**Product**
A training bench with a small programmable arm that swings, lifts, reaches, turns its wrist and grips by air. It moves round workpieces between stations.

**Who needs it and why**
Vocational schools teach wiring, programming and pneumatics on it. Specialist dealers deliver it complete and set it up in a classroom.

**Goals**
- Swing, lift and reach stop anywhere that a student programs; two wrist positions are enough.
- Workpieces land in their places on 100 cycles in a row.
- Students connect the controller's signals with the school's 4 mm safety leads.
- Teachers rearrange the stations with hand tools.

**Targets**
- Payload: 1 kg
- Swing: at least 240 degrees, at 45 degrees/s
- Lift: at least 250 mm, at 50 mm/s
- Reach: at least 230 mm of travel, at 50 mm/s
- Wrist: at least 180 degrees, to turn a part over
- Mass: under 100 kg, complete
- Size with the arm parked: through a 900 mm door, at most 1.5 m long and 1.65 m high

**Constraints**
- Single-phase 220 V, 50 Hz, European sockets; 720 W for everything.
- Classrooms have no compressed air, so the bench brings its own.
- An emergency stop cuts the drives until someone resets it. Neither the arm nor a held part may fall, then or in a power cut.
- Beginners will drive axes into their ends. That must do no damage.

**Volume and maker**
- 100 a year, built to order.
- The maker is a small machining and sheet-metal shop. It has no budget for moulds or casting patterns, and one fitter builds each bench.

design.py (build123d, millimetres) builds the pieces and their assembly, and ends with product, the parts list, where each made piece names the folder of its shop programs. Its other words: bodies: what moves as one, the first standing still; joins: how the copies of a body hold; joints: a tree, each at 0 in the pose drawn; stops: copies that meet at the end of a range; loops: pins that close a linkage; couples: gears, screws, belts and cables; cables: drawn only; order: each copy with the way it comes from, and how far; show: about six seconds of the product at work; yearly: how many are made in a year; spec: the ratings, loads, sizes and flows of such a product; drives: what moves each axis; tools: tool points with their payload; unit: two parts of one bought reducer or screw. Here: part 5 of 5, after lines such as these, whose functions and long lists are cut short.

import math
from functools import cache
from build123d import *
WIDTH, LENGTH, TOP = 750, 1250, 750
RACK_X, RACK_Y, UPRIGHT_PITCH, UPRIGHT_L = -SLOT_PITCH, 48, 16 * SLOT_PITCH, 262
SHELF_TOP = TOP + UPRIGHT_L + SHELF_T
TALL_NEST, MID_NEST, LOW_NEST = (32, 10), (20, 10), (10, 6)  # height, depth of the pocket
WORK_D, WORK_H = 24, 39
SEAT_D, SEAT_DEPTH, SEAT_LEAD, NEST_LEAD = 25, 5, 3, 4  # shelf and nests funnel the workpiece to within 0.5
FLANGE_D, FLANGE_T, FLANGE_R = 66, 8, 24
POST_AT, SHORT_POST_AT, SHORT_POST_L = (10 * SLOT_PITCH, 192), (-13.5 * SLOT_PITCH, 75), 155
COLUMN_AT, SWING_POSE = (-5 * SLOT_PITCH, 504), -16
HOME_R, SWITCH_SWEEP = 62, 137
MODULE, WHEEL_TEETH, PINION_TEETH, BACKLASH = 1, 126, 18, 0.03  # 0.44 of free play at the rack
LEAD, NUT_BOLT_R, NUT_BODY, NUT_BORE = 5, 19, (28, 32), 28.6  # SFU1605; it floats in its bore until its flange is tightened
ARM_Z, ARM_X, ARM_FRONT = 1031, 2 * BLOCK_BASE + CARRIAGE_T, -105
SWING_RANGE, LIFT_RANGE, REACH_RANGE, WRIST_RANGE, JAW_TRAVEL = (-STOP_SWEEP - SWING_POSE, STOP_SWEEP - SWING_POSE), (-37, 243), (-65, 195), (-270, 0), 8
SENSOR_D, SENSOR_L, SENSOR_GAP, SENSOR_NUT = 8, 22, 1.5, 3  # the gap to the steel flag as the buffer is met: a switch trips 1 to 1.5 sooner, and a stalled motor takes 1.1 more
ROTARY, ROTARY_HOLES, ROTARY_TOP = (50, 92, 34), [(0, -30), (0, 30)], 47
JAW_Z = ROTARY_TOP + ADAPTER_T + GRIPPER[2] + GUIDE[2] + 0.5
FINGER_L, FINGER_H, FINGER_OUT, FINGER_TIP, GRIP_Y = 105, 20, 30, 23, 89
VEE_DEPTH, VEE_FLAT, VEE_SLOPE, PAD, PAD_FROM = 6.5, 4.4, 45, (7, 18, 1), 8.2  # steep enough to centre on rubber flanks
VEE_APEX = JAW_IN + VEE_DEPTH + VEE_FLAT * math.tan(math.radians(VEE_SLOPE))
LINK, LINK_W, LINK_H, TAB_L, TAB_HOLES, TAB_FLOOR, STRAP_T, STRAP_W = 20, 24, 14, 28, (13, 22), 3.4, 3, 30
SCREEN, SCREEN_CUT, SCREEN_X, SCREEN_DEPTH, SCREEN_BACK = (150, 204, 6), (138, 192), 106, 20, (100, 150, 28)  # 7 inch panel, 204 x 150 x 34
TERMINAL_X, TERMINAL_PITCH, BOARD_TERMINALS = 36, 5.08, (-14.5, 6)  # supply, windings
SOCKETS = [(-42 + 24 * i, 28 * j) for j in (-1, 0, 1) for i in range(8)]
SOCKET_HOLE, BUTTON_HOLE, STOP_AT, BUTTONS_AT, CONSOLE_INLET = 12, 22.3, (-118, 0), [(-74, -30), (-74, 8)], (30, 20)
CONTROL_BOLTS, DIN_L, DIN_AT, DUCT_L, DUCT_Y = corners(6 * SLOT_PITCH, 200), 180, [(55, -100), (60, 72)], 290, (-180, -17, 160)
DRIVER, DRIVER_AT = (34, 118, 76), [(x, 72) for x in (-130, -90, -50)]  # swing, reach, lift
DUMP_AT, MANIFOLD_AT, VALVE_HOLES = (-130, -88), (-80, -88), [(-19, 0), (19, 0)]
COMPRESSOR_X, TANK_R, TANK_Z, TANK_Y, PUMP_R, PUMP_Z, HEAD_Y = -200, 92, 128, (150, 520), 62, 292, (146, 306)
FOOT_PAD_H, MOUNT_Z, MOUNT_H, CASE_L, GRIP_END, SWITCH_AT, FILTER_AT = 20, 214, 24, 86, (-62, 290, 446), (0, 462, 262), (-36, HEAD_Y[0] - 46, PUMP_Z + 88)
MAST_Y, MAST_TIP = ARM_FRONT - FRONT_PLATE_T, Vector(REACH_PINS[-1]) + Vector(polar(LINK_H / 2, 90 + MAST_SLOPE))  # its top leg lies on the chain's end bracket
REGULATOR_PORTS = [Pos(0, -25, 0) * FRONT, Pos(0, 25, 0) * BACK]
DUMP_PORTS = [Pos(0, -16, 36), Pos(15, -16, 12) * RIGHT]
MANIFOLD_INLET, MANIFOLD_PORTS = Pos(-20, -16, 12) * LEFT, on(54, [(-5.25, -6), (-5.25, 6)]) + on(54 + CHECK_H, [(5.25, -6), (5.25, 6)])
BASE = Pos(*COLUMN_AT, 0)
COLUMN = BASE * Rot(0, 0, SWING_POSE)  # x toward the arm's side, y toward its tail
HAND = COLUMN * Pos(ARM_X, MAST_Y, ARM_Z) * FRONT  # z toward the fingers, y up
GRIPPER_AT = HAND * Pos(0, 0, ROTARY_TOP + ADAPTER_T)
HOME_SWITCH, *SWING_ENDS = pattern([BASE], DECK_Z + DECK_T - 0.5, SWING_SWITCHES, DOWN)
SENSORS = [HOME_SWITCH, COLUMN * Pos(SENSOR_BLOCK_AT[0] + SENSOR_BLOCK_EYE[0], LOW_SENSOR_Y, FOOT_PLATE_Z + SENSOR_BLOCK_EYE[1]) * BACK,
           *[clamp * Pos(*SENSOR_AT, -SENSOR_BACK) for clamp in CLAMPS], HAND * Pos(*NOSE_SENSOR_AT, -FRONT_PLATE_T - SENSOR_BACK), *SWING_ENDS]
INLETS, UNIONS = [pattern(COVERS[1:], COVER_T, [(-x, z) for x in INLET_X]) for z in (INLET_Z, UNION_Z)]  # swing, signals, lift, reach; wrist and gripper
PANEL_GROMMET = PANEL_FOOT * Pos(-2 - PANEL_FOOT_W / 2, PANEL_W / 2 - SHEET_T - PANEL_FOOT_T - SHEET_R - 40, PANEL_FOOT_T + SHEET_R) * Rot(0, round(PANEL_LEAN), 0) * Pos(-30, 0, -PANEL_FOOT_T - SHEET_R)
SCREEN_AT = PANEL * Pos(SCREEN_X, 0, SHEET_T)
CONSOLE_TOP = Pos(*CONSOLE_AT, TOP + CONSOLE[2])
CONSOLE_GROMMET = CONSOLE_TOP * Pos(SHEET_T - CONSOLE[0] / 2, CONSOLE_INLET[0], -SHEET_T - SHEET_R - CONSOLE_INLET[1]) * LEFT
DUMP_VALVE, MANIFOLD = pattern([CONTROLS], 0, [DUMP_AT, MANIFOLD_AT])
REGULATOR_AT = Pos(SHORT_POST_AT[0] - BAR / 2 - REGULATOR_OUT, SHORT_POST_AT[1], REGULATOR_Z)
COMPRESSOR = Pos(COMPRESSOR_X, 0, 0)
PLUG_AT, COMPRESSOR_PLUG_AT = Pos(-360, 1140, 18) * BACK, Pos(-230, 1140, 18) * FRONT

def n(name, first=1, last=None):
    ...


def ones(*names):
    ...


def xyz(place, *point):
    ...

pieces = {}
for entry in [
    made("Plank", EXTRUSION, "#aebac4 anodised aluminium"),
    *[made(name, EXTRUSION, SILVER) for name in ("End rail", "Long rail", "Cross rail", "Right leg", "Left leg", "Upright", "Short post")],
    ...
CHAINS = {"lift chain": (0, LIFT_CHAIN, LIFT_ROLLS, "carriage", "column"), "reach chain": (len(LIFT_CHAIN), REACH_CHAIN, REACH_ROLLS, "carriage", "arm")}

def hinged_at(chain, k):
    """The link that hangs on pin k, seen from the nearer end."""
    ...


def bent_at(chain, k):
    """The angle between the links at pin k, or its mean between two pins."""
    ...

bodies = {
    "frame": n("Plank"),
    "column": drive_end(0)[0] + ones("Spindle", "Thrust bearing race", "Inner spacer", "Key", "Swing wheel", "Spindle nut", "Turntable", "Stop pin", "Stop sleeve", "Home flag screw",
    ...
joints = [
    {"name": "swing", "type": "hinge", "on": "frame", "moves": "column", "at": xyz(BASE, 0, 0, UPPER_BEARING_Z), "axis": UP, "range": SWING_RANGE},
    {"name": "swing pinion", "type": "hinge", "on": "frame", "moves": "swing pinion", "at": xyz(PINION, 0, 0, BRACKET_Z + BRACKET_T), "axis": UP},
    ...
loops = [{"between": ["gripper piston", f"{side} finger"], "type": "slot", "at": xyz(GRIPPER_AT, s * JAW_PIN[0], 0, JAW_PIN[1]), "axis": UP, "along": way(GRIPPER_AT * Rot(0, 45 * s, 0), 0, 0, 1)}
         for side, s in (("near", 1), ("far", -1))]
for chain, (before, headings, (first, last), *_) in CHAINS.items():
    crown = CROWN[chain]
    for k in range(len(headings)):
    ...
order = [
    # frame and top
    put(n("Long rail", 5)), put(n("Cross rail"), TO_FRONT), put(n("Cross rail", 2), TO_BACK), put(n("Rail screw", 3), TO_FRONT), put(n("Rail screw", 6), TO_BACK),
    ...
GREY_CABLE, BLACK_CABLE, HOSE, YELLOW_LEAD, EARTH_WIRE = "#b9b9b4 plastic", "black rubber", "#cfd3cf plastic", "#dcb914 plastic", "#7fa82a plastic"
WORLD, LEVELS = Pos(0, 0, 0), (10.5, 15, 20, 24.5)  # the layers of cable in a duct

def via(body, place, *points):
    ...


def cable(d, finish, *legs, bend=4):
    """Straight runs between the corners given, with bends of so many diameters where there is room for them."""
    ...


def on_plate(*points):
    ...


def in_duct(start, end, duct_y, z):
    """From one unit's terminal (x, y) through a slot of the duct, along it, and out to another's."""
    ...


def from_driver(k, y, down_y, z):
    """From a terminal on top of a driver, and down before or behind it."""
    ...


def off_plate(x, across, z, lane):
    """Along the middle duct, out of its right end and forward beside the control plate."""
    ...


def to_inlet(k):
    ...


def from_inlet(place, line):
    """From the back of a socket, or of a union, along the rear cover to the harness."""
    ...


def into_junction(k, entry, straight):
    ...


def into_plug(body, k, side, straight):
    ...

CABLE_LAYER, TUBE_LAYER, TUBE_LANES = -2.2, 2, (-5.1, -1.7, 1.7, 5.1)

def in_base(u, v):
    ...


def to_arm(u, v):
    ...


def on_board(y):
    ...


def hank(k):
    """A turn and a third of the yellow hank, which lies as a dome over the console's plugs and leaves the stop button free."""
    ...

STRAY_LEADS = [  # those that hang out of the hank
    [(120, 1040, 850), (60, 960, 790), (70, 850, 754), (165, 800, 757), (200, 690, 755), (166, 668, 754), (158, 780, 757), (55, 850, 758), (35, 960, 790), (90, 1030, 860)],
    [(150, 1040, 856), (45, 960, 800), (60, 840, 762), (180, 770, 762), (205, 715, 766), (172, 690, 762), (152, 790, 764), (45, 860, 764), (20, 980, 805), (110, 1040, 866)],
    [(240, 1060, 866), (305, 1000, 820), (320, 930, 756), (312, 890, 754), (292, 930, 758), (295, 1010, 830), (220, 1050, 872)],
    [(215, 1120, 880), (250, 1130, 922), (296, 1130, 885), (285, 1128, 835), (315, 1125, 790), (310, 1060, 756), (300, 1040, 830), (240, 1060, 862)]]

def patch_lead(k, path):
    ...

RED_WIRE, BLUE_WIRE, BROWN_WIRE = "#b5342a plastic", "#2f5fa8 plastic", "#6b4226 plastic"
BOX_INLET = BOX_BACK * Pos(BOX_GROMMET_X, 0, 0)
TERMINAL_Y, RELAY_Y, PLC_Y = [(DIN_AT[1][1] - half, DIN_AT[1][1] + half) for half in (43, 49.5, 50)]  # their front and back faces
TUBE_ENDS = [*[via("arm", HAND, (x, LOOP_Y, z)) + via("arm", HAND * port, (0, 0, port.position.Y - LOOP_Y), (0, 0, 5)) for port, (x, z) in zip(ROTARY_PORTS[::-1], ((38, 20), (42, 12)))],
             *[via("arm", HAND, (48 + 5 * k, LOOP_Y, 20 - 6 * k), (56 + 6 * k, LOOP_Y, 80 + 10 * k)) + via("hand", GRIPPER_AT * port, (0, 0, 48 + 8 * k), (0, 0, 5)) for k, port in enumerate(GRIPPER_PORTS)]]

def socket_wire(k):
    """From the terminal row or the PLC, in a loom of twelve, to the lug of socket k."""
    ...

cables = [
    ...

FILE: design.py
    cable(4, GREY_CABLE, in_duct((-10, TERMINAL_Y[1]), (50, PLC_Y[1]), DUCT_Y[2], LEVELS[3]), bend=3.2),
    cable(4.5, RED_WIRE, in_duct((-10, TERMINAL_Y[1]), (30, RELAY_Y[1]), DUCT_Y[2], LEVELS[2]), bend=3.2),
    cable(4, RED_WIRE, on_plate((30, RELAY_Y[0], 72), (30, 4, 72), (-20, 4, 108), (DRIVER_AT[2][0], 60, 108), (DRIVER_AT[2][0], 60, DRIVER[2] + 10)), bend=3.2),
    *[cable(4, RED_WIRE, on_plate((a, 66, DRIVER[2] + 10), (a, 66, 102), (b, 58, 102), (b, 58, DRIVER[2] + 10)), bend=3.2) for (a, _), (b, _) in zip(DRIVER_AT[1:], DRIVER_AT)],
    *[cable(4, BLUE_WIRE, from_driver(k, 100, 132, LEVELS[0]), in_duct((x, 132), (110 - 20 * k, PLC_Y[1]), DUCT_Y[2] + 8 - 4.5 * k, LEVELS[0])[1:], bend=3.2) for k, (x, _) in enumerate(DRIVER_AT)],
    # valves
    cable(3, GREY_CABLE, in_duct((DUMP_AT[0], -40), (30, RELAY_Y[0]), DUCT_Y[1], LEVELS[3]), bend=3.2),
    cable(4, GREY_CABLE, in_duct((-70, -63.5), (-10, TERMINAL_Y[0]), DUCT_Y[1], LEVELS[2]), bend=3.2),
    cable(6, HOSE, via("frame", REGULATOR_AT * REGULATOR_PORTS[1], (0, 0, -7), (0, 0, 35)), via("frame", WORLD, (-338, 220, TOP + 3), (-330, 720, TOP + 3), (-314, 790, 830)),
          via("frame", DUMP_VALVE * DUMP_PORTS[0], (0, 0, 38), (0, 0, -9)), bend=5),
    cable(6, HOSE, via("frame", DUMP_VALVE * DUMP_PORTS[1], (0, 0, -9)), via("frame", MANIFOLD * MANIFOLD_INLET, (0, 0, -9))),
    *[cable(3, BLACK_CABLE, via("frame", MANIFOLD * port, (0, 0, -9), (0, 0, 22 + 5 * (k % 2))), on_plate((-88 + 5 * k, -190, port.position.Z + 1 + 5 * (k % 2)), (-60 + 5 * k, -240 + 4 * k, -4)),
            via("frame", union, (20, TOP + 2 - union.position.Z, 70 + 5 * k), (0, 0, 36), (0, 0, 3)), bend=6) for k, (port, union) in enumerate(zip(MANIFOLD_PORTS, UNIONS[::-1]))],
    # console: the stop and reset buttons, and a loom under each half of the sockets
    cable(4, GREY_CABLE, on_plate(*[(x, y, LEVELS[1]) for x, y in ((30, RELAY_Y[1]), (30, DUCT_Y[2] - 3), (149, DUCT_Y[2] - 3))]), via("frame", CONSOLE_GROMMET, (3.5, -3.5, 12)),
          via("frame", CONSOLE_TOP, (STOP_AT[0], 26.5, -20), (STOP_AT[0], 10, -20)), bend=3.2),
    *[cable(1.5, GREY_CABLE, via("frame", CONSOLE_TOP, (STOP_AT[0] + 10, 2, z), (BUTTONS_AT[1][0] - 10, 6, z))) for z in (-27, -32)],
    *[cable(1.5, GREY_CABLE, via("frame", CONSOLE_TOP, (BUTTONS_AT[0][0] + 10, BUTTONS_AT[0][1], z), (*SOCKETS[k], z), (*SOCKETS[k], -16))) for k, z in enumerate((-27, -32))],
    *[socket_wire(k) for k in range(2, len(SOCKETS))],
    # touch panel and interface box
    cable(4.5, BLACK_CABLE, on_plate((130, PLC_Y[0], LEVELS[2])), off_plate(130, 3, LEVELS[2], 24), via("frame", PANEL_GROMMET, (0, 0, -50), (0, 0, 22)), via("frame", SCREEN_AT, (30, 40, -52), (30, 40, -SCREEN_BACK[2])), bend=3.2),
    *[cable(4, GREY_CABLE, start, on_plate((x, DUCT_Y[1] + 3 - 5 * k, LEVELS[0]), (150, DUCT_Y[1] + 3 - 5 * k, LEVELS[0])), via("frame", WORLD, (110, 990 - 5 * k, 753), (180, 995 - 5 * k, 762)),
            via("frame", BOX_INLET, (3, 6 - 5 * k, 53 - 5 * k), (3, 6 - 5 * k, -13)), on_board(y), bend=3.2)
      for k, (start, x, y) in enumerate(((on_plate((30, RELAY_Y[0], LEVELS[0])), 30, BOARD_TERMINALS[0]), (from_driver(0, 44, 12, LEVELS[0]), DRIVER_AT[0][0], BOARD_TERMINALS[1] - 4)))],
    cable(4, BLACK_CABLE, on_board(BOARD_TERMINALS[1] + 4), via("frame", BOX_INLET, (3, -5.5, -13), (3, -5.5, 35)),
          via("frame", WORLD, (275, 975, 835), (315, 905, 815), (335, 865, 754), (285, 803, 753), (196, 800, 753), (30, 752, 753), (-25, 725, 775)), to_inlet(0)[1:], bend=12),
    # from the control plate to the base's plugs
    cable(5, GREY_CABLE, on_plate((10, TERMINAL_Y[0], LEVELS[1])), off_plate(10, 1.5, LEVELS[1], 14), to_inlet(1), bend=3.2),
    *[cable(d, GREY_CABLE, from_driver(k, 44, 12, LEVELS[1]), off_plate(DRIVER_AT[k][0], across, LEVELS[1], lane), to_inlet(4 - k), bend=3.2) for k, d, across, lane in ((1, 4.5, -8, 0), (2, 5, -3.3, 7))],
    # in the base
    cable(4, BLACK_CABLE, via("frame", INLETS[0], (0, 0, -12), (0, 0, -28)), via("frame", BASE, (97, 62, 833)), into_plug("frame", 2, -1, 25), bend=3.2),
    cable(2.5, BLACK_CABLE, via("frame", SWING_ENDS[0], (0, 0, SENSOR_L), (0, 0, SENSOR_L + 9.5)), via("frame", INLETS[1], (-4.5, 0, -30), (-4.5, 0, -12)), bend=3.2),
    cable(2.5, BLACK_CABLE, via("frame", SWING_ENDS[1], (0, 0, SENSOR_L), (0, 0, SENSOR_L + 9.5)), via("frame", INLETS[1], (0, 5, -42), (0, 5, -12)), bend=3.2),
    cable(2.5, BLACK_CABLE, via("frame", HOME_SWITCH, (0, 0, SENSOR_L), (0, 0, SENSOR_L + 15)), via("frame", BASE, (-60, -HOME_R, 820), (-60, 56, 820)), via("frame", INLETS[1], (-3, -4.5, -48), (-3, -4.5, -12))),
    # column
    cable(5, GREY_CABLE, from_inlet(INLETS[2], in_base(0, CABLE_LAYER)),
          via("column", COLUMN, (-41.8, 0, 895), (-31, 2, 925), (-31, 2, 1255), (-35, -50, 1300), (-30, -80, 1322), (6, -76, 1342), (20, -52, 1350), (24, -51, 1405)), into_plug("column", 0, -1, 42), bend=3.1),
    cable(5, GREY_CABLE, from_inlet(INLETS[1], in_base(-5.1, CABLE_LAYER)), via("column", COLUMN, (-41.8, 5.1, 915), (-45, 82.5, 915)), into_junction(0, 3, 20), bend=3.1),
    cable(2.5, BLACK_CABLE, via("column", SENSORS[1], (0, 0, SENSOR_L), (0, 0, SENSOR_L + 12)), via("column", COLUMN, (-15, 98, 890)), into_junction(0, 2, 30), bend=3.2),
    cable(2.5, BLACK_CABLE, via("column", SENSORS[2], (0, 0, SENSOR_L), (0, 0, SENSOR_L + 18)), via("column", COLUMN, (-24, -68, 1294), (-37, -45, 1280), (-37, 8, 1240), (-36, 10, 925), (-36, 17, 900)),
          into_junction(0, 1, 9), bend=3.2),
    # arm
    cable(4.5, GREY_CABLE, from_inlet(INLETS[3], in_base(4.9, CABLE_LAYER)), via("column", COLUMN, (-41.8, -4.9, 913)), to_arm(-4.9, CABLE_LAYER)[2:-4],
          via("arm", COLUMN, (88, -101, 1102), (90, -98, 1076), (90, -50, 1082), (90, 275, 1088), (98.5, 340, 1088)), into_plug("arm", 1, -1, 45), bend=3.1),
    cable(4.5, GREY_CABLE, into_junction(0, 0, 55)[::-1], via("column", COLUMN, (-51, -78, 883)), to_arm(4.9, CABLE_LAYER)[3:-4], via("arm", COLUMN, (96, -101, 1110), (97, -103, 1070)), into_junction(1, 0, 15), bend=3.1),
    *[cable(3, BLACK_CABLE, from_inlet(union, in_base(u, TUBE_LAYER)), to_arm(u, TUBE_LAYER)[1:], end, bend=3.8) for union, u, end in zip(UNIONS, TUBE_LANES, TUBE_ENDS)],
    cable(2.5, BLACK_CABLE, via("arm", SENSORS[3], (0, 0, SENSOR_L), (0, 0, SENSOR_L + 8.5)), via("arm", COLUMN, (62, 254, 1003), (90, 254, 1003), (90, -40, 1004)), into_junction(1, 4, 15), bend=3.2),
    cable(2.5, BLACK_CABLE, via("arm", SENSORS[4], (0, 0, SENSOR_L), (0, 0, SENSOR_L + 11)), via("arm", HAND, (31, -66, 7)), into_junction(1, 2, 30), bend=3.2),
    cable(2.5, GREY_CABLE, via("arm", HAND, (ROTARY[0] / 2 - 2.5, 20, 22), (33, 20, 22)), into_junction(1, 1, 22), bend=3.2),
    # The gripper's reed switch lies in an upper groove, so that the wrist winds its lead less than half a turn either way
    cable(2.5, GREY_CABLE, via("hand", GRIPPER_AT, (11, 11, 24), (11, 36, 24)), via("arm", HAND, (35, 22, 56), (31, -48, 34)), into_junction(1, 3, 17), bend=5),
    # compressor
    cable(6, HOSE, via("frame", COMPRESSOR * Pos(SWITCH_AT), (57, 10, 12), (88, 10, 12), (88, 40, 430)),
          via("frame", WORLD, (-334, 56, 700), (-334, 52, 380), (-338, -8, 380), (-252, -16, 770), (-275, 30, 762), (-335, 25, 790)), via("frame", REGULATOR_AT * REGULATOR_PORTS[0], (0, 0, 35), (0, 0, -7)), bend=5),
    cable(6, BLACK_CABLE, via("frame", COMPRESSOR * Pos(SWITCH_AT), (-31, -15, 50), (-70, -15, 50)), via("frame", COMPRESSOR, (-100, 380, 262), (-100, 226, 262), (-52, 226, PUMP_Z - 30)), bend=6),
    cable(7, BLACK_CABLE, via("frame", COMPRESSOR_PLUG_AT, (0, 0, 50), (0, 0, 110)), via("frame", WORLD, (-235, 930, 4), (-250, 650, 4), (-250, 600, 320)), via("frame", COMPRESSOR * Pos(SWITCH_AT), (-15, 70, 55), (-15, 35, 55)), bend=10),
    *[patch_lead(k, path) for k, path in enumerate([hank(1.5 * j // 1) for j in range(8)] + STRAY_LEADS)],
]

# ---------------------------------------------------------------- the work cycle: from the shelf's seat to the nest on the post
GRIP_AT = JAW_Z + GRIP_Y - MAST_Y
PICK_R = math.dist(COLUMN_AT, (RACK_X, RACK_Y))
PICK_REACH = math.sqrt(PICK_R ** 2 - ARM_X ** 2) - GRIP_AT


def bearing_of(x, y):
    return math.degrees(math.atan2(x - COLUMN_AT[0], COLUMN_AT[1] - y) - math.asin(ARM_X / PICK_R)) - SWING_POSE


PICK_SWING, DROP_SWING = bearing_of(RACK_X, RACK_Y), bearing_of(*POST_AT)
PICK_LIFT, CARRY = 13, 75
DROP = TOP + FLANGE_T + UPRIGHT_L + TALL_NEST[0] - TALL_NEST[1] - SHELF_TOP + SEAT_DEPTH
CLOSED = VEE_APEX - (WORK_D / 2 + PAD[2]) / math.cos(math.radians(VEE_SLOPE))
IN_THE_BEND = {"lift": range(6, 12), "reach": range(4, 9)}


def stage(seconds, move, **more):
    """Each chain's bend rolls on by half of its slide's travel; the pins that stay in the bend find their own place."""
    for slide, free in IN_THE_BEND.items():
        chain = f"{slide} chain"
        first, last = CHAINS[chain][2]
        if slide in move:
            move |= {hinged_at(chain, k): round(bent_at(chain, k + move[slide] / 2 / LINK) - bent_at(chain, k), 2) for k in range(first, last + 1) if k not in free}
    return {"move": move, "seconds": seconds, **more}


product = {
    "name": "Manipulator training bench with a cylindrical robot arm and pneumatic gripper",
    "yearly": 100,
    "pieces": pieces,
    "bodies": bodies,
    "joins": [
        *[[f"End cap-{k}", f"End rail-{(k + 1) // 2}", "press"] for k in range(1, 5)],
        *[[f"Edge trim-{k}", f"End rail-{k}", "snap"] for k in (1, 2)],
        ["Stop pin-1", "Turntable-1", "press"], ["Stop sleeve-1", "Stop pin-1", "press"],
        *[[f"Motor plug-{k + 1}", f"{side} motor-1", "snap"] for k, side in enumerate(("Lift", "Reach", "Swing"))],
        *[[f"Rod support-{k + 1}", rod, "clamp"] for k, rod in enumerate(["Column rod-2", "Column rod-1", "Column rod-1", "Column rod-2", "Arm rod-2", "Arm rod-1"])],
        ["Rod clamp-1", "Column rod-1", "clamp"], ["Rod clamp-2", "Arm rod-1", "clamp"],
        *[[f"Buffer-{k}", "Column rod-1" if k < 3 else "Arm rod-1", "press"] for k in range(1, 5)],
        *[[f"Coupling-{k}", f"{side} {shaft}-1", "clamp"] for k, side in ((1, "Lift"), (2, "Reach")) for shaft in ("ball screw", "motor shaft")],
        *[[standoff, "Box back-1", "press"] for standoff in n("Standoff", 1, 4)],
        *[[jack, "Console-1", "snap"] for jack in n("Safety socket", 1, len(SOCKETS))],
        *[[plug, jack, "press"] for plug, jack in zip(n("Lead plug", 1, len(SOCKETS)), n("Safety socket", 1, len(SOCKETS)))],  # held by their contact springs
        *[[f"Bushing circlip-{k}", f"Linear bushing-{(k + 1) // 2}", "snap"] for k in range(1, 9)],
        *[[f"Finger pad-{k}", f"Finger-{(k + 1) // 2}", "glue"] for k in range(1, 5)],
        *[[nut, "Panel foot-1", "press"] for nut in n("Case nut", 1, 4)],
        ["Touch screen-1", "Touch panel-1", "glue"],
        *[[f"Chain link-{k}", f"Chain link-{k + 1}", "linked"] for before, headings, (_, last), *_ in CHAINS.values() for k in range(before + last + 1, before + len(headings))],  # pins sprung into eyes
        ["Pump motor-1", "Pump-1", "press"], ["Fan cover-1", "Pump-1", "press"], ["Fan cover-2", "Pump-1", "press"], ["Handle grip-1", "Air tank-1", "press"],
        ["Cock lever-1", "Pressure switch-1", "press"],
        # Each unit hooks over its rail and is held by a sprung foot
        *[[unit, "DIN rail-1", "clamp"] for unit in ones("Residual current breaker", "Power supply")],
        *[[unit, "DIN rail-2", "clamp"] for unit in ones("Terminal row", "Safety relay", "PLC")],
    ],
    "joints": joints,
    "loops": loops,
    "stops": [{"joint": "lift", "at": LIFT_RANGE[0], "between": ["Linear bushing-1", "Buffer-1"]}, {"joint": "lift", "at": LIFT_RANGE[1], "between": ["Linear bushing-1", "Buffer-2"]},
              {"joint": "reach", "at": REACH_RANGE[0], "between": ["Linear bushing-3", "Buffer-3"]}, {"joint": "reach", "at": REACH_RANGE[1], "between": ["Linear bushing-3", "Buffer-4"]}],
    "couples": [
        {"follows": "swing pinion", "drive": "swing", "ratio": -WHEEL_TEETH / PINION_TEETH, "between": ["Swing pinion-1", "Swing wheel-1"]},
        {"follows": "lift screw", "drive": "lift", "ratio": -360 / LEAD, "between": ["Lift ball screw-1", "Lift ball nut-1"], "unit": True},
        {"follows": "reach screw", "drive": "reach", "ratio": 360 / LEAD, "between": ["Reach ball screw-1", "Reach ball nut-1"], "unit": True},
    ],
    # Steppers: rated is the motor's torque at the joint's speed, peak near standstill. Air drives: rated at 5 bar, peak at 5.5.
    "drives": [
        {"joint": "swing", "by": ["Swing motor-1", "Swing motor shaft-1"], "rated": 4.5, "peak": 6, "speed": 45},
        {"joint": "lift", "by": ["Lift motor-1", "Lift motor shaft-1"], "rated": 250, "peak": 500, "speed": 50, "brake": True},
        {"joint": "reach", "by": ["Reach motor-1", "Reach motor shaft-1"], "rated": 350, "peak": 700, "speed": 50},
        {"joint": "wrist", "by": ["Wrist actuator-1", "Wrist table-1"], "rated": 0.9, "peak": 1, "speed": 60},
        {"joint": "grip", "by": ["Gripper body-1", "Gripper piston-1"], "rated": 84, "peak": 92, "speed": 30},  # after the wedge's friction: 42 N on each of the two fingers
    ],
    "tools": [{"on": "Finger-1", "at": xyz(HAND, 0, 0, JAW_Z + GRIP_Y), "payload_kg": 1}],
    "cables": cables,
    "order": order,
    "show": [
        *[stage(0.4, {"lift": 70 * k / 3, "swing": PICK_SWING * k / 3, "reach": PICK_REACH * k / 3}, steady=True) for k in (1, 2, 3)],
        stage(0.6, {"lift": PICK_LIFT}),
        stage(0.3, {"grip": CLOSED}),
        stage(0.7, {"lift": PICK_LIFT + CARRY, "workpiece.slide": CARRY}),
        stage(1, {"swing": DROP_SWING, "workpiece.turn": DROP_SWING - PICK_SWING}),
        stage(0.6, {"lift": PICK_LIFT + DROP, "workpiece.slide": DROP}),
        stage(0.3, {"grip": 0}),
        *[stage(0.3, {"reach": PICK_REACH * k / 3}, steady=True) for k in (2, 1, 0)],
        stage(1.6, {"swing": -70, "wrist": -180, "lift": 0}),
    ],
    "spec": {"size": [WIDTH, LENGTH, 1500], "grams": 80000, "volts": 220, "watts": 720},
}
